Many households have large panes whose outer face nobody can reach safely. They need a corded window-cleaning robot that holds itself on upright glass from the one side the user can reach. It scrubs, wipes and dries the pane, with or without a frame, and never lets go, even when the mains fails. Double and triple glazing must be no obstacle. One hand sets it on the glass and takes it off, and its cloths come off for washing.

The maker produces small household appliances, with its own moulding shop and one hand-assembly line. It has no machine for balancing fast rotors, and every extra mould weighs on the budget. It buys in the mains adapter, whose round cord is 5 mm thick and reinforced to carry a fall.

| Need | Target or limit |
|---|---|
| Yearly volume | 30,000 |
| Length × width on the glass | at most 300 × 280 mm |
| Height off the glass | at most 140 mm |
| Mass without cord | at most 2.3 kg |
| Smallest pane | 500 × 700 mm |
| Unwiped strip along a frame | at most 10 mm |
| Speed up a wet pane | at least 60 mm/s |
| Scrubbing force along the glass | 10 N |
| Adapter | 24 V, 90 W |
| Hold after mains failure | at least 10 minutes |
| Push of any corner on a frame | 35 N |
| Pull on the grip | 100 N |
| Fall of 1 m into the cord | 800 N |
| Electrical safety | IEC 60335, with wet cloths and damp air |
| Cost at the works | at most €80 |

The designer's answer:

**What the pane asks**

At the mass limit the robot weighs 23 N. I estimate 14 N of drag from wet cloths and a drying lip, so climbing takes up to 37 N. After a power cut only the weight remains. The hardest single event is the 800 N fall into the cord.

**Design decisions**

1. **Suction from one side.** A pair of magnets needs a second half on the far face, which the user can't reach, and triple glazing widens the gap between them. I use a fan and a shallow chamber. Inside its lip the chamber measures about 191 × 139 mm, or 0.026 m². At 3 kPa that draws the floor on with 78 N.

2. **Tracks drive, cloths only wipe.** Two turning pads of 140 mm would fit the width limit, but the same wet cloth would have to slide to clean and grip to climb. Two rubber tracks inside the chamber separate the jobs. Springs and lip take 9 N off the floor, the mop 2.5 N and the edge feelers 3.6 N, which leaves 63 N on the tracks. At the finished 2.05 kg, climbing takes 34 N, so the belts need a friction of 34/63 = 0.54.

3. **A floating cloth.** A pad fixed to the floor would take load from the tracks whenever its thickness varied. The ring pad's carrier therefore floats 1 mm each way on five spigots under four springs. At 0.24 N/mm each, a pad 0.5 mm thicker changes their load by only 0.5 N. An EPDM lip seals carrier to floor. The silicone squeegee, 235 mm long, snaps into the carrier.

4. **A worm instead of a brake.** Plain gears could run back when the robot stops on the pane, and two brakes would cost more than two worms.
   - Reduction is 40:1 in the worm and 4:1 in a ring gear inside the drive pulley. The worm's lead angle is 4.8°. Its 40% efficiency implies a friction angle of about 7°, so it locks at rest; creep under the fan's vibration is to be tested.
   - Need: 17 N a side at the belt's 21.5 mm pitch radius is 0.37 N m.
   - Supply: 12 mN m × 160 × 0.40 × 0.95 × 0.88 = 0.64 N m.
   - Speed: 4,800 rpm / 160 = 30 rpm. With 27 teeth of 5 mm that is 67.5 mm/s.
   - The pulleys run on 4 mm steel axles in bronze bushes 12 mm long. The motor's ball bearings take the worm's thrust.

5. **One track module for both sides.** A mirrored pair would need two more moulds, for shell and gear cover. The cost aim decides for one module, turned end for end. Fixed axles stretch the belt by 0.3%, so there is no tensioner either.

6. **Fan and damp air.** A 70 mm impeller at 20,000 rpm has a tip speed of 73 m/s, and ½ × 1.2 × 73² gives 3.2 kPa. Venting into the body would wet the board and battery, so two closed ducts lead the air forward and out through the floor, ahead of the chamber. The motor stands on an aluminium lid that the impeller's air sweeps. The impeller is PA6-GF30, with a land on its back to trim for balance. That work has to be bought outside.

7. **A mop that swings ahead.** A gearmotor turns an eccentric of 2.5 mm throw in a fork, at 600 rpm. Its 40 mN m gives 0.04/0.0025 = 16 N at mid stroke, before friction. The mop plate floats on two springs, so its load is its own.

8. **Feeling frames and bare edges.** Front and rear bumpers move 3 mm into optical switches, and four corner rollers let the robot slide along a frame. Five ball-ended plungers feel the glass and trip after dropping 1.4 mm. Backing over a bare edge, the tail ball trips about 28 mm before the rear notches of the ring pad's opening get there, which is 0.42 s at full speed.

9. **The cord as lifeline.** A stop crimped on the cord bears on the shell's deck, over a ring of 11 mm outside and 7.3 mm inside. Pulled straight out, 800 N on those 53 mm² is 15 MPa. Pulled 64° toward the tail, the stop's neck presses on the hole's side: 720 N on about 7 × 4 mm is 26 MPa. Ribs 2.4 mm thick and 7.6 mm deep lead the pull to the shell's two rear screws.

10. **Power that doesn't wait for software.** Two diodes change over between adapter and a 14.4 V, 0.7 Ah battery. On the battery the mop stops and the fan runs at 2.7 kPa. That still leaves about 55 N on the tracks against 20 N of weight.

**How the pieces are made**

- At 30,000 a year the plastic structure is injection moulded, with drafted walls and rounded inside corners. Chassis, shell, bumpers and carrier are ABS. Track cases, handle, sensor sleeves and fan housing are PC-ABS. Rollers, pulleys, plungers and mop carriage are acetal, because they slide or turn.
- The worm is turned brass. The gear shaft is turned stainless steel with its pinion hobbed on. One jig reams the three seats that set the worm's mesh.
- The mop bracket and motor plate are stamped. Belts and chamber lip are compression moulded. Gaskets, tapes and cloths are die cut.
- Bought: motors, battery, speaker, switches, bushes, axles, belt tapes, cord stop, clips and screws.

**From bare floor to tested robot**

1. Fit lens, lamp board, speaker, power slider and bumper switches to the chassis.
2. Build both track modules and screw them down on their foam gaskets.
3. Set in the fan ring, then the housing, then the motor plate with motor and impeller.
4. Fit mop carriage, drive and plate.
5. Build the five edge sensors into the bumpers, seat the bumper springs, and fit the bumpers.
6. Add battery, strap and main board, and plug in all leads but the cover's two. Supply, battery, switch, fan and mop each have a different kind of socket, so none of these five leads fits another's place.
7. Build handle, plinth and cord anchor onto the shell, plug in its supply and button leads, and close it with six screws from below.
8. Fit the carrier with five screws, then press on the cloths.
9. Test each robot on a pane, first on the adapter, then on the battery.

For service, peel off the ring pad and remove the five carrier screws and six shell screws. Lift the cover, unplug its supply and button leads, and the board is open.

**Check against the brief**

| Target | Verdict |
|---|---|
| 30,000 a year | not shown: moulds and dies suit it, but with 88 screws a robot the time on the one assembly line has to be worked out |
| 300 × 280 mm | met: 270 × 250 mm |
| 140 mm high | met: 123 mm over the button |
| 2.3 kg | met: 2.05 kg |
| 500 × 700 mm pane | met: it turns within a circle of about 373 mm |
| 10 mm strip | met along straight frames: 5 mm ahead with the bumper pushed in, 3 mm beside. Missed in corners |
| 60 mm/s | met by the drive: 67.5 mm/s. Grip on wet glass to be tested |
| 10 N scrubbing | missed on the glass: the drive can push 16 N, less friction, but a mop pressed on with 2.5 N can't rub that hard |
| 24 V, 90 W | met in normal use, at 2.3 A of 3.75 A. With all drives at their limits it is 3.7 A, too close to call: to be tested |
| 10 minutes' hold | met by the charge of fresh cells while it hangs still: 0.7 Ah / 2.3 A is 18 minutes. Not shown for the grip, which takes a friction of 20/55 = 0.36 on wet glass. Aged cells to be tested |
| 35 N at a corner | to be tested |
| 100 N on the grip | to be tested: four screws share it, 25 N each |
| 800 N fall | missed: by estimate the ABS that holds the cord's stop and the shell comes near its yield. A drop test follows once steel takes the pull |
| IEC 60335 | to be tested |
| €80 | not costed. The single track module, fixed axles and missing brakes serve it, but parts and assembly must be priced before the moulds are ordered |
| One hand sets it on and takes it off | not shown: the start key leaves the fan on and the power switch faces the glass, so the hand pulls against up to 88 N. The handle needs a way to stop the fan |

What stays open:

- The corner rollers keep the mop out of the corners and leave a patch of about 40 × 35 mm in each. The rollers also have to take the push on a frame, so I ask the buyer whether these patches may stay.
- In a fall the ends of the two bosses beside the cord's stop come near the yield of ABS, by estimate. So do the six slender towers that carry the shell, when 720 N drags it toward the tail. That is too little for a lifeline: before release, steel must take the stop's pull down to the chassis floor. The model still lacks this steel. Main board and battery lie straight under the stop, so before the moulds are cut I have to work out the steel's way past them, its hold on a floor of 2.5 mm ABS, and a joint that still lets the cover lift off. A drop test must prove the anchor.
- A friction of 0.54 is a lot to ask on soapy glass. I have to measure it before release; if the belts slip, their rubber or the cloths' drag must change.
- The mop scrubs lightly, because every newton that presses it on comes off the tracks. More suction would make up for that, but with all drives at their limits the adapter has hardly any current left for it: would the buyer take lighter scrubbing in more passes?
- The changeover diodes run hot at full current, so their temperature has to be measured on the first boards.

The buyer's two answers must be in before the moulds are cut.

design.py (build123d, millimetres) builds the pieces and their assembly, and ends with product, the parts list, where each made piece names the folder of its shop programs. Its other words: bodies: what moves as one, the first standing still; joins: how the copies of a body hold; joints: a tree, each at 0 in the pose drawn; stops: copies that meet at the end of a range; loops: pins that close a linkage; couples: gears, screws, belts and cables; springs: their two ends; cables: drawn only; order: each copy with the way it comes from, and how far; show: about six seconds of the product at work; stands: false if it is held, hung or bolted down; mounted: what a wall, door or bench holds; along: threaded on before the wire is fixed; bends: pressed aside as the other moves; carries: the load of its use; yearly: how many are made in a year; spec: the ratings, loads, sizes and flows of such a product; drives: what moves each axis; tools: tool points with their payload. Part 1 of 4:

FILE: design.py
"""Corded window-cleaning robot: suction fan, two tracks, swinging front mop, two bumpers and five edge sensors.

Pieces are drawn in robot coordinates (x across, y forward, z away from the glass); ON_PANE stands the robot upright on its window."""

import functools
import math

from build123d import *


CENTRE_HEIGHT = 132.5
ON_PANE = Pos(0, 0, CENTRE_HEIGHT) * Rot(90, 0, 0)
WALL = 2.4
DRAFT = 1.0
RIB_DRAFT = 0.6
SHUT_OFF = 4  # the lean of edges at which a mould's halves shut on each other
INSIDE_ROUND = 0.7

# Screws for plastics: 2.9 and 2.2
PILOT, CLEAR, BOSS, HEAD_BORE = 2.4, 3.2, 6.2, 6.6
SMALL_PILOT, SMALL_CLEAR, SMALL_BOSS = 1.8, 2.4, 4.8
SPIGOT, SPIGOT_SLOT, SCREW_FLANGE = 5.6, 6.1, 9

# Foam, squeezed by 30%, and DIN 6799 clips: groove, outside, thickness
GASKET_T, GASKET_SQUEEZE = 2, 0.6
SHAFT_CLIP, SLIDER_CLIP, CLIP_PLAY = (3.2, 7, 0.6), (6, 12, 0.7), 0.05

# Outlines: half width, front y, front corner radius, tail y, tail radius, rear corner radius
SHELL_PLAN = (120.6, 125, 35.5, -120.5, 209, 76)
PLINTH_PLAN = (42, 100, 15, -100.5, 70, 30)
HOOD_PLANS = (121.6, 137, 38, -60, 300, 40), (120.6, 130.5, 36, -55, 300, 40)
TAIL_PLANS = (118.8, 60, 20, -132.5, 190, 54), (117.8, 55, 20, -124.5, 200, 68)
FLOOR_PLAN = (113.3, 129, 32, -124.3, 186, 51)

# Upper shell, panel and plinth
SHELL_EDGE, SHELL_CREASE, SHELL_TOP, SHELL_BEVEL, SHELL_ROUND = 48.6, 55, 70, 17, 5
DECK_TOP, DECK_UNDER = 68, 65.6
PANEL_INSET, PANEL_SLOPE, PLINTH_TOP = 8.9, 8.5, 75
SIDE_PANEL = [(-49, SHELL_EDGE, 0), (-43, 44, 12), (-35, 9, 2), (60, 9, 2), (71, 43, 25), (79, SHELL_EDGE, 0)]
SHELL_SCREWS = [(m * x, y) for x, y in ((101, 50), (101, -56), (32, -102)) for m in (1, -1)]
SHELL_SEAT = 56

# Handle
HANDLE_HALF, HANDLE_TOP, CAP_SKIRT = 17, 122.3, 4.5
HANDLE_FRONT, HANDLE_NOSE, HANDLE_KNEE, HANDLE_REAR = 85.5, 70.5, -61, -97.5
ARCH_FRONT, ARCH_NOSE, ARCH_KNEE, ARCH_REAR, ARCH_TOP, ARCH_ROUND = 39, 33, -54, -76, 105, 6
LEG_FLOOR = PLINTH_TOP + 2
FRONT_LEG_SCREWS, REAR_LEG_SCREWS = [(8.5, 53), (-8.5, 53)], [(9.5, -85), (-9.5, -85)]
CAP_SCREW, CAP_SEAT = (0, 68), 104
BUTTON_Y, BUTTON_SIZE, BUTTON_ROUND, LIGHT_RING, BUTTON_TRAVEL = 45, 19, 4.6, 1.6, 0.4
BUTTON_BOARD, BUTTON_BOARD_Z = (22, 38), 110
BUTTON_SCREWS = [(0, BUTTON_Y + m * 15.8) for m in (1, -1)]
CORD_D, CORD_Z, GROMMET_D, GROMMET_NECK = 5, 83, 11.5, 8.4
REAR_SLOPE = math.degrees(math.atan2(HANDLE_TOP - PLINTH_TOP, HANDLE_KNEE - HANDLE_REAR))
CORD_EXIT = Pos(0, HANDLE_REAR + (CORD_Z - PLINTH_TOP) / math.tan(math.radians(REAR_SLOPE)), CORD_Z) * Rot(REAR_SLOPE, 0, 0)
CORD_Y, STOP_D, STOP_L, STOP_NECK, CLAMP_T = REAR_LEG_SCREWS[0][1], 11, 8, 7, 3  # the cord's anchor
CORD_CLAMP_Z = DECK_UNDER - STOP_L
CORD_SCREWS = [(0, CORD_Y + m * 10) for m in (1, -1)]

# Chassis
FLOOR_UNDER, FLOOR_TOP = 13.5, 16
WEB, WEB_TOP, WEB_LOW, FRONT_WEB_Y, FRONT_RIB_Y, REAR_WEB_Y, SIDE_WEB_X, KEEL_X = 1.6, 34, 23.5, 63.6, 92, -61, 116, 87.6
FAN_Y, GRILLE_Z, GRILLE_D, GRILLE_BASE_D, GRILLE_PITCH, GRILLE_HOLE = 12.5, 8.4, 66, 78.5, 4, 2.9
SLIDER_X, SLIDER_Y, SLIDER_SIZE, SLIDER_TRAVEL, SLIDER_BACK = -32.5, -41.5, (19.6, 32), 3, 15.8
SWITCH_Y, SWITCH_SEAT, SWITCH_HEIGHT, SLIDER_POST = -44, 26, 10.5, 8
SWITCH_SCREWS = [(SLIDER_X, SWITCH_Y + m * 11) for m in (1, -1)]
LENS_AT, LENS_D, PORT_AT, PORT_HOLE = (31.3, -48.7), 8, (31.3, -36.4), 1.6
LAMP_BOARD, LAMP_BOARD_AT, LAMP_BOARD_Z = (27, 27), (31.3, -43.5), 21.4
LAMP_SCREWS = [(LAMP_BOARD_AT[0] + m * 10, LAMP_BOARD_AT[1]) for m in (1, -1)]
LABEL_AT, LABEL_SIZE = (1, -49.7), (42, 16.5)
SPEAKER_AT, SPEAKER_D, SPEAKER_T, SOUND_HOLE, SOUND_PITCH = (104.6, 31), 20, 4.5, 3.5, 5
BATTERY_Y, BATTERY_SIZE, BAY_TOP, BAY_PLAY, CUSHION = -77.5, (58, 31, 22), 30, 0.3, (50, 11)
STRAP_SCREWS, STRAP_SEAT = [(36.5, -75), (-36.5, -75)], 24
BOARD_T, MAIN_BOARD, MAIN_BOARD_Y, MAIN_BOARD_Z = 1.6, (100, 54), -66, 44
BOARD_POSTS = [(44, -87), (-44, -87), (11, -44), (-11, -44)]

# Pads, carrier and squeegee
PAD_T, TAPE_T, CARRIER_TOP = 4, 1, 7
HEM_WIDTH, HEM_THREAD = 3.5, 0.2
LIP_PROUD = 0.6  # beyond the tracks, until the suction bends it over
CARRIER_UNDER, RING_MARGIN, MOP_MARGIN = PAD_T + TAPE_T, 2.5, 2
PAD_FRONT, PAD_TAIL, PAD_TAIL_R, PAD_HALF, PAD_SHOULDER = 73.5, -124, 185, 122, (119.5, -58)
OPENING_HALF, OPENING_FRONT, OPENING_REAR, OPENING_ROUND = 86.5, 37.5, -71, 32
LUGS, LUG_D = [(0, 38.5), (36.5, -76.5), (-36.5, -76.5)], 22
# The carrier floats on five spigots and four springs, and a lip seals it to the floor
CARRIER_FLOAT, CARRIER_SEAT, CUP_TOP, CUP_BORE = 1, 8.4, 11.2, 9.8
CARRIER_SCREWS = [(m * x, y) for x, y in ((108, 64), (85, -80)) for m in (1, -1)] + [(0, -100)]
CARRIER_SPRINGS, SPRING_PEG = [(m * x, y) for x, y in ((60, 68.5), (106, -24)) for m in (1, -1)], 5.4
SEAL_HALF, SEAL_FRONT, SEAL_REAR, SEAL_WALL, SEAL_TOP = 90.5, 55.5, -74, 1.8, 10.2
SEAL_FOOT, SEAL_LEAN, SEAL_SQUEEZE = 1.2, 48, 0.4
SQUEEGEE_Y, SQUEEGEE_LENGTH, GROOVE, GROOVE_ROOF, GROOVE_WALL = 77.7, 235, 3.6, 10, 1.6
GROOVE_HALF = SQUEEGEE_LENGTH / 2 + 0.15
SQUEEGEE_RIBS = [-100, -50, 0, 50, 100]

# Front mop
MOP_REAR, MOP_STEP, MOP_FRONT, MOP_HALF, MOP_NOSE_HALF, MOP_NOTCH = 84.4, 100, 129, 118, 85, 20
MOP_THROW, MOP_DROP, MOP_LIFT = 2.5, 1.5, 1
MOP_POSTS, MOP_GUIDES = [(62, 106), (-62, 106)], [(40, 113), (-40, 113)]
CARRIAGE_UNDER, CARRIAGE_TOP, MOP_SPRING_TOP, MOP_SLEEVE_TOP = 16.1, 18.5, 24, 36
MOP_AXIS_Z, MOP_MOTOR_Y, MOP_MOTOR_PITCH, ECCENTRIC_D, ECCENTRIC_Y, ECCENTRIC_T = 31, 114, 17, 12, 118.4, 5.4
BRACKET_T, BRACKET_SEAT, BRACKET_HALF, BRACKET_GAP, BRACKET_TOP, BRACKET_FOOT = 1.21, 22, 23, 14, 38, 13
ECCENTRIC_SCREW = (2.5, 6)
BRACKET_SCREWS = [(18.5, 106), (-18.5, 106)]

# Bumpers
BUMPER_LOW, BUMPER_TOP, BUMPER_TRAVEL = 7.5, 48, 3
BUMPER_UNDER = BUMPER_TOP - WALL
FRONT_ROLLERS, REAR_ROLLERS, TAIL_BALL = [(110.5, 120.5), (-110.5, 120.5)], [(113.4, -77.5), (-113.4, -77.5)], (0, -119.5)
FRONT_ROLLER_D, REAR_ROLLER_D, ROLLER_LOW, ROLLER_TOP, ROLLER_BAND = 29, 23.2, 2.5, 19, 0.6
POD_LOW, FRONT_POD_TOP, REAR_POD_TOP = 19.5, 43.5, 39.5
# For each bumper: the way it faces, its guide posts, the fingers that its springs push, its switches, its skids
FRONT_BUMPER = (1, [(84, 84), (-84, 84), (80, 115), (-80, 115)], [(62, 90), (-62, 90)], [(44, 86), (-44, 86)], [(79, 123), (-79, 123)])
REAR_BUMPER = (-1, [(76, -89), (-76, -89), (-17, -111.5)], [(60, -99.5), (-60, -99.5)], [(45, -108), (-45, -108)], [(32, -117.5), (-32, -117.5)])
FINGER, POCKET_HALF, POCKET_FLOOR, BUMPER_SPRING = (2.6, 4), 3.4, 39, 15
BUMP_SWITCH_Z, OPTO_HALF, OPTO_PLAY = 24, 4, 0.08

# Edge sensors
BALL_D, PLUNGER_DROP, PLUNGER_RISE, PLUNGER_TRIP, BEAM_Z = 10.5, 2.5, 1.5, 1.4, 2
SLEEVE_D, SLEEVE_BORE, NOSE_D, NOSE_FLOOR, NOSE_TOP = 15, 12.5, 17.6, 3.7, 6.6
EAR_UNDER, EAR_TOP, EAR_SCREW_X, EAR_SEAT, EDGE_SWITCH_Z, OPTO_SCREW_X = 19.3, 21.3, 19.5, 28, 26.3, 10.5
PLUNGER_SEAT, EAR_SPAN, EAR_POST, EAR_KEY = 3.6, 11, 6.5, 1.5
EAR_SCREWS = [(EAR_SCREW_X, m * EAR_SPAN / 2) for m in (1, -1)]
SENSORS = [(FRONT_ROLLERS[0], 225), (FRONT_ROLLERS[1], 315), (REAR_ROLLERS[0], 180), (REAR_ROLLERS[1], 0), (TAIL_BALL, 32)]

# Fan
IMPELLER_D, IMPELLER_TOP, BLADES, FAN_SHAFT, FAN_SEAT_D = 70, 36, 11, 5, 4
RING_EYE, RING_LOW, RING_MOUTH, RING_TOP, RING_WALL, COLLAR_D, COLLAR_BORE = 21, 14, 36, 28, 1.8, 82.6, 79
HOUSING_D, HOUSING_LOW, HOUSING_UNDER, HOUSING_TOP, HOUSING_SKIRT, HOUSING_WALL, HOUSING_FIT = 98, 24, 37, 39, 1.6, 2.6, 0.2
DUCT_X, DUCT_END = (13.5, 37), 90
PLATE_D, PLATE_T, PLATE_WINDOW = 90, 1.52, 80
FAN_MOTOR_Z = HOUSING_TOP + PLATE_T
FAN_SCREWS = [(m * 43.4, FAN_Y + n * 30.4) for m in (1, -1) for n in (1, -1)]
FAN_MOTOR_SCREWS = [(12.5 * math.cos(math.radians(a)), FAN_Y + 12.5 * math.sin(math.radians(a))) for a in (30, 150, 270)]

# Track module, in its own coordinates: x along the belt, y away from the glass, z outboard
TRACK_X, TRACK_Y, AXLE_Z = 65.5, -11, 24
BELT_PITCH, BELT_TEETH, PULLEY_TEETH, BELT_WIDTH = 5, 50, 27, 18  # T5 tooth
BELT_X, BELT_STRETCH = (BELT_TEETH - PULLEY_TEETH) * BELT_PITCH / 4, 0.2  # stretched by 0.3%, its cords pull with 15 N
AXLE_X = BELT_X + BELT_STRETCH
BELT_CORD, BELT_CORDS = (8, 0.4), (-5, 5)
PULLEY_R, PULLEY_HALF, BELT_TOOTH = 21.05, 9.2, 1.2
AXLE_D, BUSH_D, BUSH_L, BUSH_FLANGE, HUB_D = 4, 7, 12, 1, 11
CHEEK_IN, CHEEK_OUT, CHEEK_R, SPLIT, CASE_R, CASE_WALL, LAP = 9.7, 11.7, 22, 5, 28, 2.5, 1.6
SOLE_SQUEEZE = 0.75  # the suction draws the floor 0.25 off the sole
SOLE = FLOOR_TOP + GASKET_T - SOLE_SQUEEZE - AXLE_Z
WELL, FLANGE = (55, 12), (59, 15)
TRACK_EAR_X, TRACK_EAR_T = 63, 3
SPUR_MODULE, PINION_TEETH, RING_TEETH, SPUR_SHIFT, PINION_ANGLE = 0.8, 10, 40, 0.4, 63
WORM_MODULE, WHEEL_TEETH, WORM_PITCH_D, WORM_Z, WHEEL_WIDTH = 0.6, 40, 7.2, 26, 5
WORM_LEAD, WORM_LENGTH, WORM_HUB, WORM_HUB_D, MOTOR_SHAFT = math.pi * WORM_MODULE, 12, 7, 5.4, 2.5
WORM_COLLAR, MOTOR_FLAT, SET_SCREW = 4, 1, (2, 3)
WORM_BUSH_D, WORM_BUSH_L, WORM_BOX_END, WORM_BOX_TOP = 5, 4, -35, 31
LEAD_ANGLE = math.degrees(math.atan(WORM_MODULE / WORM_PITCH_D))
SPUR_CENTRES = SPUR_MODULE * (RING_TEETH - PINION_TEETH) / 2
GEAR_AT = (-AXLE_X + SPUR_CENTRES * math.cos(math.radians(PINION_ANGLE)), SPUR_CENTRES * math.sin(math.radians(PINION_ANGLE)))
WORM_Y = GEAR_AT[1] + (WORM_MODULE * WHEEL_TEETH + WORM_PITCH_D) / 2
SHAFT_Z, SHAFT_LENGTH, SHAFT_FLAT, PINION_WIDTH, WHEEL_SEAT, WHEEL_HUB = 2.2, 31, 1.5, 7.2, 19.8, 9
CLIP_SEAT, PINION_BACKLASH = WHEEL_SEAT + WHEEL_HUB + 0.1, 0.06
MOTOR_FACE, MOTOR_PITCH, COVER_TOP, COVER_LEFT = -4.5, 16, 39, -38.8
COVER_WEB_X, COVER_WEBS = TRACK_X + COVER_TOP + 1.6, (COVER_LEFT - 1.4, MOTOR_FACE + 1.6)
CASE_SCREWS, LUG_END = [(-45.5, 25), (0, 5), (45.5, 25)], -8


# ---------------------------------------------------------------- sketches and features


def rect(x0, x1, y0, y1, r=0):
    (x0, x1), (y0, y1) = sorted((x0, x1)), sorted((y0, y1))
    return outline((x0, y0, r), (x1, y0, r), (x1, y1, r), (x0, y1, r))


def outline(*corners):
    """A polygon through corners (x, y) or (x, y, radius)."""
    face = Face(Wire.make_polygon([c[:2] for c in corners]))
    for x, y, r in (c for c in corners if len(c) > 2 and c[2]):
        face = face.fillet_2d(r, [face.vertices().sort_by_distance((x, y, 0))[0]])
    return face


def disc(x, y, d):
    return Pos(x, y) * Face(Wire.make_circle(d / 2))


def oblong(x, y, width, along_x=0, along_y=0):
    """A slot about (x, y) whose end centres lie along_x or along_y apart."""
    with BuildSketch() as slot:
        with Locations((x, y)):
            SlotCenterToCenter(along_x or along_y, width, rotation=0 if along_x else 90)
    return slot.face()


def web(a, b):
    """A rib from a to b."""
    run = Vector(b) - Vector(a)
    return Pos(*a) * Rot(0, 0, math.degrees(math.atan2(run.Y, run.X))) * rect(-WEB / 2, run.length + WEB / 2, -WEB / 2, WEB / 2)


def plan(sizes, inset=0):
    """The robot's D outline: straight front and sides, round corners, arched tail."""
    half, front, front_r, tail, tail_r, rear_r = (v + k * inset for v, k in zip(sizes, (-1, -1, -1, 1, -1, -1)))
    cx = half - rear_r
    cy = tail + tail_r - math.sqrt((tail_r - rear_r) ** 2 - cx**2)
    reach = tail_r / (tail_r - rear_r)
    tx, ty = cx * reach, tail + tail_r + (cy - tail - tail_r) * reach
    with BuildSketch() as shape:
        with BuildLine():
            Line((front_r - half, front), (half - front_r, front))
            for m in (1, -1):
                RadiusArc((m * (half - front_r), front), (m * half, front - front_r), m * front_r)
                Line((m * half, front - front_r), (m * half, cy))
                RadiusArc((m * half, cy), (m * tx, ty), m * rear_r)
            ThreePointArc((tx, ty), (0, tail), (-tx, ty))
        make_face()
    return shape.face()


def inset(face, by):
    return Face(face.outer_wire().offset_2d(-by, kind=Kind.INTERSECTION))


def softened(sketch, r):
    """The sketch with all its sharp corners rounded."""
    face, sharp = sketch.face(), []
    for corner in face.vertices():
        ways = [e.tangent_at(t) for e in face.edges() for t in (0, 1) if (e.position_at(t) - Vector(corner)).length < 1e-4]
        if len(ways) == 2 and abs(ways[0].dot(ways[1])) < 0.98:
            sharp.append(corner)
    return face.fillet_2d(r, sharp)


def polar(r, angle):
    return r * math.cos(math.radians(angle)), r * math.sin(math.radians(angle))


def prism(face, z0, z1, draft=DRAFT):
    """The outline at z0, narrowing by its draft toward z1."""
    solid = Solid.extrude(Pos(0, 0, z0) * face, (0, 0, z1 - z0))
    walls = [f for f in solid.faces() if abs(f.normal_at().Z) < 0.01]
    return solid.draft(walls, Plane((0, 0, z0), z_dir=(0, 0, z1 - z0)), draft) if draft else solid


def peg(x, y, d, z0, z1, draft=DRAFT):
    """A round post, d across at z0, narrowing by its draft toward z1."""
    height, base = abs(z1 - z0), Plane((x, y, z0), x_dir=(1, 0, 0), z_dir=(0, 0, z1 - z0))
    return Solid.make_cone(d / 2, d / 2 - height * math.tan(math.radians(draft)), height, base) if draft else Solid.make_cylinder(d / 2, height, base)


def across(face, half=140):
    """A side profile (y, z), drawn across the robot."""
    return Solid.extrude(Plane.YZ.offset(-half) * face, (2 * half, 0, 0))


def turned(face):
    """A half section (r, z), revolved about z."""
    return Solid.revolve(Plane.XZ * face, 360, Axis.Z)


def pad(sketches, z0, z1, draft=DRAFT, mode=Mode.ADD):
    add([prism(f, z0, z1, draft) for s in (sketches if isinstance(sketches, list) else [sketches]) for f in s.faces()], mode=mode)


def pocket(sketches, z0, z1, draft=DRAFT):
    pad(sketches, z0, z1, draft, Mode.SUBTRACT)


def boss(places, d, z0, z1, draft=DRAFT):
    add([peg(x, y, d, z0, z1, draft) for x, y in places])


def hole(places, d, z0, z1, draft=0):
    add([peg(x, y, d, z0, z1, draft) for x, y in places], mode=Mode.SUBTRACT)


def pilot(places, z0, z1, d=PILOT):
    """Cored holes for screws that form their own thread, with a lead-in."""
    hole(places, d, z0, z1, RIB_DRAFT)
    hole(places, d + 0.6, z0, z0 + math.copysign(0.4, z1 - z0), 40)


def round_inside(part, z):
    """Rounds the corners where walls, ribs and bosses meet the ceiling at z."""
    ceilings = part.faces().filter_by(Plane.XY).filter_by_position(Axis.Z, z - 0.01, z + 0.01)
    fillet([edge for face in ceilings for edge in face.edges()], INSIDE_ROUND)


def inside_corners(part):
    """The edges at which two faces meet in a sharp inside corner."""
    sides = {}
    for face in part.faces():
        for edge in face.edges().filter_by(lambda e: e.length > 0.01):
            sides.setdefault(edge, []).append((face.normal_at(edge @ 0.5), edge % 0.5))
    return ShapeList(edge for edge, pair in sides.items() if len(pair) == 2 and pair[0][0].cross(pair[1][0]).dot(pair[0][1]) < -0.4)


def round_corners(part, keep=lambda middle: True):
    """Rounds the sharp inside corners that keep() takes, by their middle."""
    fillet([edge for edge in inside_corners(part) if keep(edge @ 0.5)], INSIDE_ROUND)


def round_top(part, r):
    fillet(part.edges().group_by(Axis.Z)[-1], r)


ORIGIN = [(0, 0)]


def gear(module, teeth, tip_r, root_r, shift=0, backlash=0):
    """Involute outline, 20 degrees, with a tooth on +x."""
    alpha, pitch_r = math.radians(20), module * teeth / 2
    base_r, involute = pitch_r * math.cos(alpha), lambda a: math.tan(a) - a
    at_pitch = (math.pi / 2 + 2 * shift * math.tan(alpha)) / teeth - backlash / 2 / pitch_r
    half = lambda r: math.degrees(at_pitch + involute(alpha) - involute(math.acos(min(base_r / r, 1))))
    foot_r, edges = max(root_r, base_r), []
    flank = (foot_r, (foot_r + tip_r) / 2, tip_r)
    for a in (360 * k / teeth for k in range(teeth)):
        for m in (-1, 1):
            edges.append(Edge.make_three_point_arc(*(polar(r, a + m * half(r)) for r in flank)))
            if root_r < foot_r:
                edges.append(Edge.make_line(polar(root_r, a + m * half(foot_r)), polar(foot_r, a + m * half(foot_r))))
        edges.append(Edge.make_three_point_arc(*(polar(tip_r, a + m * half(tip_r)) for m in (-1, 0, 1))))
        edges.append(Edge.make_three_point_arc(*(polar(root_r, a + t) for t in (half(foot_r), 180 / teeth, 360 / teeth - half(foot_r)))))
    return Face(Wire(edges))


def flatted(d, flat):
    """A round of d with a flat on +x."""
    return (disc(0, 0, d) & rect(-d, flat, -d, d)).face()


# ---------------------------------------------------------------- upper shell, panel, plinth

GATE_PAD = 7  # under the plinth
GATE_SINK, PANEL_GATE, PLINTH_GATE, CAP_GATE = 0.6, 8, 5, 6  # pockets under the rims, and the widths of the gates whose vestiges they take
CORD_WAY, LEAD_WAY = rect(-5.5, 5.5, -93, -77.6, 2), rect(4.5, 17.5, -79.5, -73.5, 2)
DECK_RIB_Y, ANCHOR_RIB_X = -64, 19.6


def shell_body(wall, top):
    """The shell's outside, or with a wall the room under it."""
    with BuildPart() as body:
        pad(plan(SHELL_PLAN, wall * 1.05), SHELL_CREASE, top, SHELL_BEVEL)
        round_top(body, INSIDE_ROUND if wall else SHELL_ROUND)
        pad(plan(SHELL_PLAN, wall * 1.05), SHELL_CREASE, 5 - wall, -RIB_DRAFT)
    return body.part


def shell_edge(lift=0):
    """All that lies above the shell's lower edge: a narrow band, and a side panel left and right."""
    return across(outline((-150, 90), (-150, SHELL_EDGE + lift), *((y, z + lift, r) for y, z, r in SIDE_PANEL), (150, SHELL_EDGE + lift), (150, 90)))


def anchor_ribs():
    """A grid round the cord's stop, which leads its pull to the shell's rear screws."""
    (screw_x, screw_y), boss_y = SHELL_SCREWS[4], CORD_SCREWS[1][1]
    lateral = [rect(-half, half, y - WALL / 2, y + WALL / 2) for half, y in ((screw_x, DECK_RIB_Y), (screw_x, boss_y), (screw_x + 24, screw_y))]
    lengthwise = [rect(m * x - WALL / 2, m * x + WALL / 2, y, DECK_RIB_Y + WALL / 2) for x, y in ((ANCHOR_RIB_X, screw_y), (screw_x, screw_y - 8)) for m in (1, -1)]
    return lateral + lengthwise


def make_upper_shell():
    with BuildPart() as shell:
        add(shell_body(0, SHELL_TOP))
        add(shell_body(WALL, DECK_UNDER), mode=Mode.SUBTRACT)
        add(shell_edge(), mode=Mode.INTERSECT)
        pocket(plan(SHELL_PLAN, PANEL_INSET - 0.3), SHELL_TOP, DECK_TOP, 0)
        boss(SHELL_SCREWS, BOSS + 0.3, DECK_UNDER, SHELL_SEAT)
        # A fall pulls the cord's stop against the deck, between the handle's rear screws; deep ribs lead on to the shell's
        boss(CORD_SCREWS, BOSS + 0.3, DECK_UNDER, CORD_CLAMP_Z)
        pad(anchor_ribs(), DECK_UNDER, CORD_CLAMP_Z + 0.4, RIB_DRAFT)
        fillet([e for e in inside_corners(shell) if abs((e @ 0.5).Z - DECK_UNDER) < 0.01 or abs((e % 0.5).Z) > 0.9 and e.length > 3], INSIDE_ROUND)
        # Ribs that carry the handle's load across the deck
        ribs = [rect(m * 27 - 0.7, m * 27 + 0.7, DECK_RIB_Y, 104) for m in (1, -1)] + [rect(-88, 88, DECK_RIB_Y - 0.7, DECK_RIB_Y + 0.7)]
        pad(ribs, DECK_UNDER, DECK_UNDER - 3.5)
        pad([web((-94, y), (94, y)) for y in (FRONT_LEG_SCREWS[0][1] + m * 9 for m in (1, -1))], DECK_UNDER, CORD_CLAMP_Z, RIB_DRAFT)
        pilot(SHELL_SCREWS, SHELL_SEAT, DECK_UNDER)
        pilot(CORD_SCREWS, CORD_CLAMP_Z, DECK_UNDER)
        boss([(0, CORD_Y)], STOP_D, DECK_TOP, SHELL_TOP)
        hole([(0, CORD_Y)], STOP_NECK + 0.3, DECK_UNDER, SHELL_TOP, RIB_DRAFT)
        boss(ORIGIN, GATE_PAD, DECK_TOP, SHELL_TOP, 0)
        hole(ORIGIN, GATE_PAD - 3, DECK_UNDER, DECK_TOP - 0.5)
        under_gates = [oblong(0, SHELL_PLAN[1] - PANEL_INSET - 1.2, 2.8, along_x=PANEL_GATE), oblong(PLINTH_PLAN[0] - 0.8, 0, 3.2, along_y=PLINTH_GATE)]
        pocket(under_gates, DECK_TOP, DECK_TOP - GATE_SINK)
        pocket(LEAD_WAY, DECK_TOP, DECK_UNDER, 0)
        hole(FRONT_LEG_SCREWS + REAR_LEG_SCREWS, CLEAR, DECK_TOP, DECK_UNDER)
    return shell.part


PANEL_LEAN = math.degrees(math.atan2(PANEL_SLOPE - 1, PLINTH_TOP - SHELL_TOP))


def make_top_panel():
    with BuildPart() as panel:
        pad(plan(SHELL_PLAN, PANEL_INSET), DECK_TOP, SHELL_TOP, 0)
        pad(plan(PLINTH_PLAN, 0.6 - PANEL_SLOPE), SHELL_TOP, PLINTH_TOP - 0.2, PANEL_LEAN)
        fillet([e for e in panel.edges().filter_by_position(Axis.Z, SHELL_TOP - 0.01, SHELL_TOP + 0.01) if abs(e.center().X) < 60 and abs(e.center().Y) < PLINTH_PLAN[1] + PANEL_SLOPE + 0.5], 5)
        pocket(plan(PLINTH_PLAN, 1.2 - PANEL_SLOPE), DECK_TOP, PLINTH_TOP - 2.2, PANEL_LEAN - 1)
        pocket(plan(PLINTH_PLAN, -0.2), DECK_TOP, PLINTH_TOP, 0)
    return panel.part


def make_plinth():
    with BuildPart() as plinth:
        pad(plan(PLINTH_PLAN), DECK_TOP, PLINTH_TOP)
        round_top(plinth, 0.8)
        pocket(plan(PLINTH_PLAN, 1.8), DECK_TOP, PLINTH_TOP - 2)
        pad([rect(-41, 41, y - 0.7, y + 0.7) for y in (-55, -15, 25, 75)], PLINTH_TOP - 2, DECK_TOP, RIB_DRAFT)
        boss(FRONT_LEG_SCREWS + REAR_LEG_SCREWS, BOSS, PLINTH_TOP - 2, DECK_TOP)
        round_inside(plinth, PLINTH_TOP - 2)
        hole(FRONT_LEG_SCREWS + REAR_LEG_SCREWS, CLEAR, DECK_TOP, PLINTH_TOP)
        pocket(CORD_WAY, PLINTH_TOP, PLINTH_TOP - 2, 0)
        pocket(oblong(0, HANDLE_FRONT - 1.3, 2.5, along_x=CAP_GATE), PLINTH_TOP, PLINTH_TOP - GATE_SINK)
    return plinth.part


# ---------------------------------------------------------------- handle


def bridge(corners, radii, depth):
    """A side profile over the plinth through four corners, set in by depth and run on below the plinth."""
    (y0, z0), (y1, z1), (y2, z2), (y3, z3) = corners
    on = 0.4
    profile = outline((y0 + (y0 - y1) * on, z0 + (z0 - z1) * on), (y1, z1, radii[0]), (y2, z2, radii[1]), (y3 + (y3 - y2) * on, z3 + (z3 - z2) * on))
    return inset(profile, depth) if depth else profile


def handle_back(depth=0):
    return bridge([(HANDLE_FRONT, PLINTH_TOP), (HANDLE_NOSE, HANDLE_TOP), (HANDLE_KNEE, HANDLE_TOP), (HANDLE_REAR, PLINTH_TOP)], (15, 24), depth)


def handle_arch(depth=0):
    return bridge([(ARCH_FRONT, PLINTH_TOP), (ARCH_NOSE, ARCH_TOP), (ARCH_KNEE, ARCH_TOP), (ARCH_REAR, PLINTH_TOP)], (7, 12), -depth)


def handle_sides(half, draft):
    """The room between the handle's sides, half wide at the plinth."""
    lean = math.tan(math.radians(draft))
    return Solid.extrude(Plane.XZ.offset(-130) * outline(*((m * (half - lean * h), PLINTH_TOP + h) for m, h in ((1, -10), (1, 60), (-1, 60), (-1, -10)))), (0, -260, 0))


def above(z):
    return prism(rect(-150, 150, -150, 150), z, z + 80, 0)


def side_edges(part, keep):
    """Edges of the two side faces that keep() takes, by their middle."""
    faces = part.faces().filter_by(lambda f: abs(f.normal_at().X) > 0.99)
    return [e for f in faces for e in f.edges() if keep(e.position_at(0.5))]


def handle_grip(half, draft, wall):
    """A slab as wide as the handle, less the finger room with its rounded edges."""
    with BuildPart() as grip:
        add(handle_sides(half, draft))
        add(across(handle_arch(wall)), mode=Mode.SUBTRACT)
        fillet(side_edges(grip, lambda p: ARCH_REAR - 12 < p.Y < ARCH_FRONT + 8 and PLINTH_TOP - 9 < p.Z < ARCH_TOP + 5), ARCH_ROUND - wall)
    return grip.part


def make_handle():
    with BuildPart() as handle:
        add(handle_grip(HANDLE_HALF - 0.1, RIB_DRAFT, 0))
        add(across(handle_back(CAP_SKIRT + 0.1)), mode=Mode.INTERSECT)
        add(above(PLINTH_TOP), mode=Mode.INTERSECT)
        add(handle_grip(HANDLE_HALF - 2.7, -RIB_DRAFT, 2) & above(LEG_FLOOR), mode=Mode.SUBTRACT)
        # Bosses for the shell's screws, and a well for the cap's
        boss(FRONT_LEG_SCREWS, BOSS + 0.3, LEG_FLOOR, LEG_FLOOR + 10.5)
        pilot(FRONT_LEG_SCREWS, PLINTH_TOP, LEG_FLOOR + 9)
        boss([CAP_SCREW], HEAD_BORE + 4.4, LEG_FLOOR, CAP_SEAT)
        hole([CAP_SCREW], HEAD_BORE + 0.8, PLINTH_TOP, CAP_SEAT - 2, DRAFT)
        hole([CAP_SCREW] + REAR_LEG_SCREWS, CLEAR, PLINTH_TOP, CAP_SEAT)
        pocket(CORD_WAY, LEG_FLOOR, PLINTH_TOP, 0)
    return handle.part


def cap_body(wall, lean):
    with BuildPart() as body:
        add(handle_sides(HANDLE_HALF - wall, lean))
        add(across(handle_back(wall)), mode=Mode.INTERSECT)
        fillet(side_edges(body, lambda p: p.Z > PLINTH_TOP), INSIDE_ROUND if wall else 1.5)
    return body.part


def button_outline(grow=0):
    half = BUTTON_SIZE / 2 + grow
    return rect(-half, half, -half, half, BUTTON_ROUND + grow)


CAP_UNDER = HANDLE_TOP - 2


def make_handle_cap():
    with BuildPart() as cap:
        add(cap_body(0, RIB_DRAFT))
        add([cap_body(2, RIB_DRAFT), across(handle_back(CAP_SKIRT))], mode=Mode.SUBTRACT)
        add(above(PLINTH_TOP), mode=Mode.INTERSECT)
        # Bosses that reach down to the handle and to the button board
        posts = [peg(*CAP_SCREW, BOSS + 0.4, HANDLE_TOP, CAP_SEAT, RIB_DRAFT)] + [peg(x, y, BOSS, LEG_FLOOR + 16, LEG_FLOOR, RIB_DRAFT) for x, y in REAR_LEG_SCREWS]
        posts += [peg(x, y, SMALL_BOSS + 0.2, HANDLE_TOP, BUTTON_BOARD_Z + BOARD_T) for x, y in BUTTON_SCREWS]
        add([p & across(handle_back(1)) for p in posts])
        pilot([CAP_SCREW], CAP_SEAT, CAP_SEAT + 11)
        pilot(REAR_LEG_SCREWS, LEG_FLOOR, LEG_FLOOR + 8.6)
        pilot(BUTTON_SCREWS, BUTTON_BOARD_Z + BOARD_T, CAP_UNDER - 0.5, SMALL_PILOT)
        pocket(Pos(0, BUTTON_Y) * button_outline(LIGHT_RING + 0.35), HANDLE_TOP, CAP_UNDER - 0.5, 0)
        add(CORD_EXIT * peg(0, 0, GROMMET_NECK, 1, -2.5, 0), mode=Mode.SUBTRACT)
    return cap.part


RING_UNDER = CAP_UNDER - 1.2


def make_light_ring():
    with BuildPart() as ring:
        pad(button_outline(LIGHT_RING + 0.3), CAP_UNDER, HANDLE_TOP + 0.3, 0)
        round_top(ring, 0.4)
        pad(button_outline(LIGHT_RING + 1.4), RING_UNDER, CAP_UNDER, 0)
        pocket(button_outline(0.35), RING_UNDER, HANDLE_TOP + 0.3)
    return ring.part


KEY_Z, KEY_BODY, KEY_STEM, KEY_STEM_D = BUTTON_BOARD_Z + BOARD_T, 3.5, 7, 3.5
BUTTON_FLANGE = RING_UNDER - 0.4


def make_button():
    with BuildPart() as button:
        pad(button_outline(), BUTTON_FLANGE, HANDLE_TOP + 0.7)
        round_top(button, 1.2)
        # It sits on the key's stem, trapped by its flange under the light ring
        pad(button_outline(1.3), BUTTON_FLANGE - 1.2, BUTTON_FLANGE, 0)
        pocket(button_outline(-1.6), BUTTON_FLANGE - 1.2, HANDLE_TOP - 1)
        boss(ORIGIN, KEY_STEM_D + 2.6, HANDLE_TOP - 1, KEY_Z + KEY_BODY + BUTTON_TRAVEL + 0.5)
        hole(ORIGIN, KEY_STEM_D + 0.2, KEY_Z + KEY_BODY, KEY_Z + KEY_STEM)
        hole(ORIGIN, KEY_STEM_D - 1, KEY_Z + KEY_STEM, HANDLE_TOP - 1)
    return button.part


def make_grommet():
    """Its groove takes the cap's wall; z is the cord's way out."""
    bore, neck, rim = CORD_D / 2, GROMMET_NECK / 2, GROMMET_D / 2
    with BuildPart() as grommet:
        add(turned(outline((bore, -3.4), (neck + 0.3, -3.4), (neck + 0.8, -2.5), (neck + 0.8, -2), (neck, -2), (neck, 0), (rim, 0), (rim, 2, 0.8), (bore, 2, 0.4))))
    return grommet.part


def make_cord_clamp():
    # It keeps the cord's stop against the deck, so that the cord can't be pushed in
    screws = [(x, y - CORD_Y) for x, y in CORD_SCREWS]
    with BuildPart() as clamp:
        pad(oblong(0, 0, 9, along_y=2 * screws[0][1]), 0, -CLAMP_T, 0)
        hole(screws, CLEAR, 0, -CLAMP_T)
        hole(ORIGIN, CORD_D, 0, -CLAMP_T)
    return clamp.part


# ---------------------------------------------------------------- bumpers


def hull(plans, wall, edge=0):
    """A bumper's leaning outside, or with a wall the room in it."""
    with BuildPart() as body:
        loft([Pos(0, 0, BUMPER_LOW) * plan(plans[0], wall), Pos(0, 0, BUMPER_TOP - wall) * plan(plans[1], wall * 0.9)], ruled=True)
        if edge:
            round_top(body, edge - wall)
        if wall:
            pad(plan(plans[0], wall), BUMPER_LOW, BUMPER_LOW - 2, 0)
    return body.part


def pod(place, d, top, wall):
    """The bullet over a corner roller; its tip leans into the bumper."""
    inward, rings = -Vector(place[0], place[1] * 0.9).normalized(), []
    for t in (0, 0.15, 0.3, 0.45, 0.6, 0.72, 0.83, 0.92, 0.97):
        r = (d / 2 - 0.2 - wall) * (1 - t**2.2) ** 0.5 - 0.6 * t
        rings.append(Pos(Vector(*place, POD_LOW + t * (top - wall - POD_LOW)) + inward * (5.5 * t**2.5)) * Rot(0, 0, math.degrees(math.atan2(inward.Y, inward.X))) * Wire.make_circle(r))
    return Solid.make_loft(rings)


def sensor_place(place, angle):
    return Pos(*place) * Rot(0, 0, angle)


def sensor_wells(sensors, width):
    return [sensor_place(*s) * oblong(EAR_SCREW_X, 0, width, along_y=EAR_SPAN) for s in sensors]


def sleeve_screws(sensors):
    return [tuple((sensor_place(*s) * Pos(*screw)).position)[:2] for s in sensors for screw in EAR_SCREWS]


def finger(x, y, way):
    """A blade that passes between a pocket's ledges; its ramp pushes the spring off them as the bumper comes down."""
    tip = POCKET_FLOOR - 1.8
    ramp = across(outline((y - way * 0.3, POCKET_FLOOR + 0.3), (y + way * 1.6, tip), (y - way * 0.3, tip)))
    return prism(rect(x - FINGER[0] / 2, x + FINGER[0] / 2, y, y + way * FINGER[1]), BUMPER_UNDER, tip + 0.2, RIB_DRAFT) - ramp


def roller_rooms(rollers, roller_d):
    return [peg(x, y, roller_d + 2.2, BUMPER_LOW - 1, POD_LOW, SHUT_OFF) for x, y in rollers]


def bumper_fittings(bumper, body, sensors, rollers, roller_d):
    # What both bumpers carry under their top: sensor wells, spring fingers, switch flags and guide slots
    way, guides, fingers, switches, skids = bumper
    add(roller_rooms(rollers, roller_d), mode=Mode.SUBTRACT)
    screws = sleeve_screws(sensors)
    # Skids ride on the floor's rim, so that a push low on the wall can't cock the bumper on its posts
    ribs = [prism(rect(x - 0.85, x + 0.85, y, y + way * 20), BUMPER_UNDER + 0.5, FLOOR_TOP + 0.1, RIB_DRAFT) for x, y in skids]
    for x, y, _ in (well.center() for well in sensor_wells(sensors[:2], HEAD_BORE)):
        side = math.copysign(1, x)
        gussets = rect(x - side * 12, x + side * 30, y - 0.8, y + 0.8), rect(x - 0.8, x + 0.8, y, y + way * 40)
        ribs += [prism(gusset, BUMPER_UNDER + 0.5, BUMPER_UNDER - 5) for gusset in gussets]
    add([rib & body for rib in ribs])
    pad(sensor_wells(sensors, HEAD_BORE + 4.2), BUMPER_UNDER + 0.5, EAR_SEAT - EAR_KEY)
    pocket(sensor_wells(sensors, HEAD_BORE + 0.6), BUMPER_TOP, EAR_SEAT + 2)
    hole(screws, EAR_POST, EAR_SEAT - EAR_KEY, EAR_SEAT, DRAFT)
    hole(screws, EAR_POST + 0.6, EAR_SEAT - EAR_KEY, EAR_SEAT - EAR_KEY + 0.4, 45)
    hole(screws, CLEAR, EAR_SEAT, EAR_SEAT + 2)
    add([finger(x, y, way) for x, y in fingers])
    pad([rect(x - 0.85, x + 0.85, y + way * 1, y + way * 7) for x, y in switches], BUMPER_UNDER, BUMP_SWITCH_Z + 0.6, RIB_DRAFT)
    pocket([oblong(x, y + way * BUMPER_TRAVEL / 2, SPIGOT_SLOT, along_y=BUMPER_TRAVEL - SPIGOT_SLOT + SPIGOT + 0.05) for x, y in guides], BUMPER_TOP, BUMPER_UNDER, 0)


HOOD_CHEEK, HOOD_END, TAIL_CHEEK, TAIL_END, TONGUE_LOW = (77, 89), 58, (-39.5, -51), -30, 13.2
HOOD_BEVEL, CHEEK_ROUND, POD_SEAM, SEAM = (2.4, 4), 14, 8.3, 0.4


def hood_body(wall):
    """The hood ends in a slanted cheek, bevelled like its top; behind it a narrower tongue slides under the side panels."""
    top = BUMPER_TOP - wall
    with BuildPart() as body:
        add(hull(HOOD_PLANS, wall))
        add(across(outline((-70, 0), (HOOD_CHEEK[0] + wall - 2.2, 0), (HOOD_CHEEK[1] + wall, top, CHEEK_ROUND - wall), (150, top), (150, 60), (-70, 60))), mode=Mode.SUBTRACT)
        roof = body.faces().sort_by(Axis.Z)[-1]
        if wall:
            fillet(roof.edges().sort_by(Axis.Y)[-1], HOOD_BEVEL[0])
        else:
            chamfer(roof.edges().sort_by(Axis.Y)[-1], *HOOD_BEVEL, reference=roof)
        tongue = prism(rect(wall - 118, 118 - wall, HOOD_END - 8, HOOD_CHEEK[1] + CHEEK_ROUND), BUMPER_LOW - wall, BUMPER_TOP - wall)
        add(tongue.fillet(max(2.8 - wall, INSIDE_ROUND), tongue.edges().group_by(Axis.Z)[-1].filter_by(Axis.Y)))
        add([pod(p, FRONT_ROLLER_D, FRONT_POD_TOP, wall * 0.8) for p in FRONT_ROLLERS])
    return body.part


def hood_rear_cut():
    """The tongues end behind the side panels and clear the squeegee."""
    return across(outline((0, 0), (87, 0), (86.5, TONGUE_LOW), (HOOD_END, TONGUE_LOW), (HOOD_END + 4, 50), (0, 50)))


def pod_seam(place):
    """The fine groove across a front pod's outer corner."""
    slab = sensor_place(place, 90 - math.copysign(45, place[0])) * prism(rect(POD_SEAM - SEAM / 2, POD_SEAM + SEAM / 2, -20, 20), POD_LOW, FRONT_POD_TOP, 0)
    return slab - pod(place, FRONT_ROLLER_D, FRONT_POD_TOP, SEAM)


def make_front_bumper():
    with BuildPart() as hood:
        add(hood_body(0))
        add([pod_seam(place) for place in FRONT_ROLLERS], mode=Mode.SUBTRACT)
        add([hood_body(WALL), hood_rear_cut()], mode=Mode.SUBTRACT)
        pocket(disc(0, FAN_Y, 124), BUMPER_TOP, BUMPER_UNDER, 0)
        bumper_fittings(FRONT_BUMPER, hood_body(1), SENSORS[:2], FRONT_ROLLERS, FRONT_ROLLER_D)
    return hood.part


def tail_body(wall):
    with BuildPart() as body:
        add(hull(TAIL_PLANS, wall, 3))
        add(across(outline((TAIL_CHEEK[0] - wall, 0), (TAIL_CHEEK[0] - wall, BUMPER_LOW), (TAIL_CHEEK[1] - wall, 50), (-150, 50), (-150, 0))), mode=Mode.INTERSECT)
        pad(rect(wall - 117, 117 - wall, -54, TAIL_END + 8), BUMPER_LOW - wall, BUMPER_TOP - 3 - wall)
        add([pod(p, REAR_ROLLER_D, REAR_POD_TOP, wall * 0.8) for p in REAR_ROLLERS])
    return body.part


def rear_bay():
    # The opening in the rear bumper's top, notched so that the tracks lift out
    with BuildSketch() as bay:
        half = ((53, -106, 5), (53, -80, 3), (72.5, -80, 2), (72.5, -71, 2), (111, -71, 6), (111, 0, 0))
        add(outline(*((m * x, y, r) for m in (1, -1) for x, y, r in half[::m])))
        add([oblong(x, y - BUMPER_TRAVEL / 2, 12.6, along_y=BUMPER_TRAVEL) for x, y in SHELL_SCREWS[4:]])
        add(sensor_wells(SENSORS[2:], HEAD_BORE + 5), mode=Mode.SUBTRACT)
    return bay.face()


def tail_relief():
    """Ahead of the rollers the lower edge clears the floating pad carrier."""
    low = CARRIER_TOP + CARRIER_FLOAT + 0.6
    return across(outline((REAR_ROLLERS[0][1], 0), (REAR_ROLLERS[0][1], low), (0, low), (0, 0)))


def tail_front_cut():
    return across(outline((0, 0), (TAIL_END, 0), (TAIL_END - 4, 50), (0, 50)))


def make_rear_bumper():
    with BuildPart() as bumper:
        add(tail_body(0))
        add([tail_body(WALL), tail_front_cut(), tail_relief()], mode=Mode.SUBTRACT)
        pocket(rear_bay(), BUMPER_TOP, BUMPER_TOP - 8, DRAFT)
        bumper_fittings(REAR_BUMPER, tail_body(1), SENSORS[2:], REAR_ROLLERS, REAR_ROLLER_D)
        # The pods blend into the wall
        round_corners(bumper, lambda p: POD_LOW + 1 < p.Z < REAR_POD_TOP and math.dist((abs(p.X), p.Y), REAR_ROLLERS[0]) < REAR_ROLLER_D / 2)
    return bumper.part

# ---------------------------------------------------------------- edge sensors and rollers


def make_sensor_sleeve():
    with BuildPart() as sleeve:
        with BuildSketch(mode=Mode.PRIVATE) as ear:
            Circle(SLEEVE_D / 2 + 0.3)
            add(outline(*((x, m * y) for m in (1, -1) for x, y in ((0, 5.6), (8, 5.6), (EAR_SCREW_X, EAR_SPAN / 2 + 3))[::m])))
            add(oblong(EAR_SCREW_X, 0, EAR_POST + 0.7, along_y=EAR_SPAN))
        pad(ear.sketch, EAR_UNDER, EAR_TOP, 0)
        boss(ORIGIN, SLEEVE_D + 0.45, EAR_UNDER, NOSE_TOP)
        boss(ORIGIN, SLEEVE_D, NOSE_TOP, NOSE_FLOOR, 0)
        chamfer(sleeve.edges().group_by(Axis.Z)[0], 0.3)
        hole(ORIGIN, SLEEVE_BORE + 0.1, NOSE_FLOOR, EAR_UNDER, DRAFT)
        hole(ORIGIN, 2.9, EAR_UNDER, EAR_TOP)
        # A cored arm takes the roller's knocks to two posts that key into the bumper's well; two cheeks clock the optical switch on it
        pad(rect(-6.3, EAR_SCREW_X + 1, -3.7, 3.7, 1.5), EAR_TOP, EDGE_SWITCH_Z)
        pad([rect(0.5, 6.5, m * 3, m * 5.4) for m in (1, -1)], EAR_TOP, EDGE_SWITCH_Z + 2)
        add(prism(rect(0, 7, -OPTO_HALF - OPTO_PLAY, OPTO_HALF + OPTO_PLAY), EDGE_SWITCH_Z, EDGE_SWITCH_Z + 2, -3), mode=Mode.SUBTRACT)
        boss(EAR_SCREWS, EAR_POST, EAR_TOP, EAR_SEAT)
        pocket([rect(x0, x1, -2, 2, 0.6) for x0, x1 in ((-4.6, 3.4), (5, OPTO_SCREW_X - 2.3), (OPTO_SCREW_X + 2.3, EAR_SCREW_X - 1))], EDGE_SWITCH_Z, EAR_TOP)
        pilot([(OPTO_SCREW_X, 0)], EDGE_SWITCH_Z, EAR_UNDER, SMALL_PILOT)
        pilot(EAR_SCREWS, EAR_SEAT, EAR_UNDER)
    return sleeve.part


def make_nose_ring():
    with BuildPart() as ring:
        boss(ORIGIN, NOSE_D, NOSE_TOP, ROLLER_LOW)
        fillet(ring.edges().group_by(Axis.Z)[0], 0.6)
        # The bead round the ball
        add(turned(outline((6.2, ROLLER_LOW), (6.4, ROLLER_LOW - 0.6, 0.4), (7.6, ROLLER_LOW - 0.6, 0.4), (7.8, ROLLER_LOW))))
        hole(ORIGIN, SLEEVE_D + 0.05, NOSE_TOP, NOSE_FLOOR)
        hole(ORIGIN, BALL_D + 0.5, NOSE_FLOOR, ROLLER_LOW)
    return ring.part


COLLAR_Z, COLLAR_FLAT = NOSE_FLOOR + PLUNGER_DROP, 5.4


def make_plunger():
    with BuildPart() as plunger:
        with Locations((0, 0, BALL_D / 2)):
            Sphere(BALL_D / 2, arc_size2=0, align=None)
        boss(ORIGIN, BALL_D, BALL_D / 2, COLLAR_Z, 0)
        # The flat on the collar keeps the gate's vestige 0.8 off the sleeve
        pad(flatted(SLEEVE_BORE - 0.5, COLLAR_FLAT), COLLAR_Z, COLLAR_Z + 2.5, 0)
        hole(ORIGIN, 7.6, COLLAR_Z + 2.5, PLUNGER_SEAT, DRAFT)
        boss(ORIGIN, 4, PLUNGER_SEAT, EAR_UNDER - PLUNGER_RISE, RIB_DRAFT)
        # The stem leaves the beam 1.4 down. At its stop the ball meets the glass's edge 58 degrees off its axis, and is lifted again on backing off
        boss(ORIGIN, 2.5, EAR_UNDER - PLUNGER_RISE, EDGE_SWITCH_Z + BEAM_Z + PLUNGER_TRIP, RIB_DRAFT)
    return plunger.part


ROLLER_WEB, ROLLER_BAND_TOP = NOSE_TOP + 0.3, 10


def make_front_roller():
    with BuildPart() as roller:
        boss(ORIGIN, FRONT_ROLLER_D - 2 * ROLLER_BAND, ROLLER_BAND_TOP, ROLLER_TOP, RIB_DRAFT)
        boss(ORIGIN, FRONT_ROLLER_D, ROLLER_BAND_TOP, ROLLER_LOW, RIB_DRAFT)
        fillet(roller.edges().group_by(Axis.Z)[0], 0.6)
        hole(ORIGIN, SLEEVE_D + 0.9, ROLLER_TOP, ROLLER_WEB, DRAFT)
        hole(ORIGIN, NOSE_D + 1.4, ROLLER_LOW, ROLLER_WEB, DRAFT)
        pocket(disc(0, 0, FRONT_ROLLER_D - 3.4) - disc(0, 0, NOSE_D + 4.6), ROLLER_LOW, ROLLER_WEB)
        pocket(disc(0, 0, FRONT_ROLLER_D - 4.8) - disc(0, 0, SLEEVE_D + 4.4), ROLLER_TOP, ROLLER_WEB + 1.8)
    return roller.part


def make_rear_roller():
    with BuildPart() as roller:
        boss(ORIGIN, REAR_ROLLER_D - 2 * ROLLER_BAND, ROLLER_BAND_TOP, ROLLER_TOP, RIB_DRAFT)
        boss(ORIGIN, REAR_ROLLER_D, ROLLER_BAND_TOP, ROLLER_LOW, RIB_DRAFT)
        fillet(roller.edges().group_by(Axis.Z)[0], 0.6)
        hole(ORIGIN, SLEEVE_D + 0.9, ROLLER_TOP, ROLLER_WEB, DRAFT)
        hole(ORIGIN, NOSE_D + 1.4, ROLLER_LOW, ROLLER_WEB, DRAFT)
    return roller.part


# Springs: wire, outside, active coils, free length, fitted length
PLUNGER_SPRING_SIZES = (0.4, 6.6, 12, 25, EAR_UNDER - PLUNGER_SEAT)
BUMPER_SPRING_SIZES = (0.45, 5.8, 9, 21, BUMPER_SPRING)
MOP_SPRING_SIZES = (0.6, 9.8, 8, 24, MOP_SPRING_TOP - CARRIER_TOP)
CARRIER_SPRING_SIZES = (0.4, 6.6, 4, 15, FLOOR_UNDER - CARRIER_TOP)


def coil(wire, outer, coils, free, fitted):
    with BuildPart() as spring:
        boss(ORIGIN, outer, 0, fitted, 0)
        hole(ORIGIN, outer - 2 * wire, 0, fitted)
    return spring.part


def make_plunger_spring():
    return coil(*PLUNGER_SPRING_SIZES)


def make_bumper_spring():
    return coil(*BUMPER_SPRING_SIZES)


def make_mop_spring():
    return coil(*MOP_SPRING_SIZES)


def make_carrier_spring():
    return coil(*CARRIER_SPRING_SIZES)


# ---------------------------------------------------------------- chassis

TRACK_EARS = [(m * TRACK_X, TRACK_Y + n * TRACK_EAR_X) for m in (1, -1) for n in (1, -1)]
GRILLE = [(i * GRILLE_PITCH, FAN_Y + j * GRILLE_PITCH) for i in range(-7, 8) for j in range(-7, 8) if abs(i) + abs(j) <= 10 and max(abs(i), abs(j)) > 1]
GRILLE_LEAN = math.degrees(math.atan2((GRILLE_BASE_D - GRILLE_D) / 2, FLOOR_UNDER - GRILLE_Z))
RING_SEAT = RING_TOP - RING_WALL - GASKET_T + GASKET_SQUEEZE
LAMP_SEAT = LAMP_BOARD_Z - GASKET_T + GASKET_SQUEEZE
SLIDER_ROOF = SLIDER_BACK + GASKET_T - GASKET_SQUEEZE
SLIDER_DECK = SLIDER_ROOF + 2


def track_well(side, grow=0, size=WELL):
    return rect(side * TRACK_X - size[1] - grow, side * TRACK_X + size[1] + grow, TRACK_Y - size[0] - grow, TRACK_Y + size[0] + grow, 0.5 + grow)


def slider_recess(grow=0):
    half_x, half_y = SLIDER_SIZE[0] / 2 + 0.4 + grow, (SLIDER_SIZE[1] + SLIDER_TRAVEL) / 2 + grow
    return rect(SLIDER_X - half_x, SLIDER_X + half_x, SLIDER_Y - half_y, SLIDER_Y + half_y, 1.5 + grow)


def slider_slot(grow=0):
    return oblong(0, 0, SLIDER_POST + 0.5 + 2 * grow, along_y=SLIDER_TRAVEL)


def spring_pocket(place, way, grow, r=0):
    """It holds a bumper spring and the finger that this pushes."""
    (x, y), half = place, POCKET_HALF + grow
    return rect(x - half, x + half, y - way * (BUMPER_SPRING + grow), y + way * (FINGER[1] + 0.5 + grow), r)


def spring_room(place, way, grow, mouth, end):
    """The pocket from above or its core from below; its corners are rounded, except across its ends, where the spring sits."""
    room = prism(spring_pocket(place, way, grow), mouth, end, RIB_DRAFT)
    return room.fillet(INSIDE_ROUND, [e for e in room.edges() if abs((e @ 0.5).Z - mouth) > 1 and abs((e % 0.5).X) < 0.5])


def spring_ledges(place, way):
    """They hold the spring in its pocket, squeezed, until the bumper's finger takes over."""
    x, y = place
    return [rect(x + m * (FINGER[0] / 2 + 0.3), x + m * (POCKET_HALF + 1), y + way * 0.3, y + way * 1.8) for m in (1, -1)]


def exhaust(side, wall=0):
    """The stack that fits into one of the fan's ducts, or with a wall the way through it and the floor."""
    fit = HOUSING_SKIRT + HOUSING_FIT + wall
    return rect(side * (DUCT_X[0] + fit), side * (DUCT_X[1] - fit), FRONT_WEB_Y - WEB / 2 + wall, DUCT_END - fit, 1)


def floor_outline():
    with BuildSketch() as floor:
        add([plan(FLOOR_PLAN), rect(-116.9, 116.9, -25, 53, 2)])
        for places, d, way in ((FRONT_ROLLERS, FRONT_ROLLER_D, 1), (REAR_ROLLERS, REAR_ROLLER_D, -1), ([TAIL_BALL], NOSE_D, -1)):
            add([oblong(x, y - way * BUMPER_TRAVEL / 2, d + 3, along_y=BUMPER_TRAVEL) for x, y in places], mode=Mode.SUBTRACT)
    return floor.face()


def floor_webs():
    # A frame that leads the suction's 90 N from the floor to the four track screws; it ducks under fan, ducts, ears and gear covers
    inner, outer = (TRACK_X + m * (FLANGE[1] + 1.5) for m in (-1, 1))
    rear, front = (TRACK_Y + m * (FLANGE[0] + 1.8) for m in (-1, 1))
    bay_x, bay_y = BATTERY_SIZE[0] / 2 + BAY_PLAY + WEB / 2, BATTERY_Y - BATTERY_SIZE[1] / 2 - BAY_PLAY - WEB / 2
    on_collar = lambda off: math.sqrt((COLLAR_D / 2) ** 2 - off**2)
    high, low = [web((1.6 - DUCT_X[0], FRONT_WEB_Y), (DUCT_X[0] - 1.6, FRONT_WEB_Y))], [web((-inner, FRONT_WEB_Y), (inner, FRONT_WEB_Y))]
    bay = [web((-inner, REAR_WEB_Y), (inner, REAR_WEB_Y)), web((-bay_x, bay_y), (bay_x, bay_y))]
    for m in (1, -1):
        high += [web((m * (DUCT_X[1] + 1.6), FRONT_WEB_Y), (m * 112, FRONT_WEB_Y))]
        beside_cover = [TRACK_Y + m * x for x in COVER_WEBS]
        high += [web((m * inner, REAR_WEB_Y + 3), (m * inner, FAN_Y - 14)), web((m * inner, FAN_Y + 14), (m * inner, FRONT_WEB_Y))]
        high += [web((m * outer, rear), (m * outer, min(beside_cover))), web((m * outer, max(beside_cover)), (m * outer, FRONT_WEB_Y))]
        high += [web((m * outer, y), (m * COVER_WEB_X, y)) for y in beside_cover] + [web(*((m * COVER_WEB_X, y) for y in beside_cover))]
        high += [web((m * SIDE_WEB_X, -22), (m * SIDE_WEB_X, 50))]
        bay += [web((m * inner, rear), (m * inner, REAR_WEB_Y + 3)), web((m * bay_x, bay_y), (m * bay_x, REAR_WEB_Y))]
        low += [web((m * inner, y), (m * outer, y)) for y in (rear, front)] + [web((m * inner, FAN_Y - 15), (m * inner, FAN_Y + 15))]
        low += [web((m * on_collar(y), FAN_Y + y), (m * inner, FAN_Y + y)) for y in (-4, 4)] + [web((m * TRACK_X, TRACK_Y + TRACK_EAR_X), (m * TRACK_X, FRONT_WEB_Y))]
        low += [web((m * x, FAN_Y + way * on_collar(x)), (m * x, y)) for x, way, y in ((17, 1, FRONT_WEB_Y), (BOARD_POSTS[2][0], -1, REAR_WEB_Y))]
        low += [web(*((x * k, FAN_Y + (y - FAN_Y) * k) for k in (COLLAR_D / 2 / math.hypot(x, y - FAN_Y), (inner - 0.6) / abs(x)))) for x, y in FAN_SCREWS if x * m > 0]
    pad(high, FLOOR_TOP, WEB_TOP, RIB_DRAFT)
    pad(bay, FLOOR_TOP, BAY_TOP, RIB_DRAFT)
    pad(low, FLOOR_TOP, WEB_LOW, RIB_DRAFT)
    # Keels, behind the pad carrier, bridge the gaps that the gear covers leave in it
    keels = [web((m * KEEL_X, TRACK_Y + COVER_WEBS[0]), (m * KEEL_X, 42)) for m in (1, -1)]
    pad(keels, FLOOR_UNDER, GRILLE_Z, RIB_DRAFT)
    pad(keels, FLOOR_TOP, FLOOR_TOP + 3.3, RIB_DRAFT)
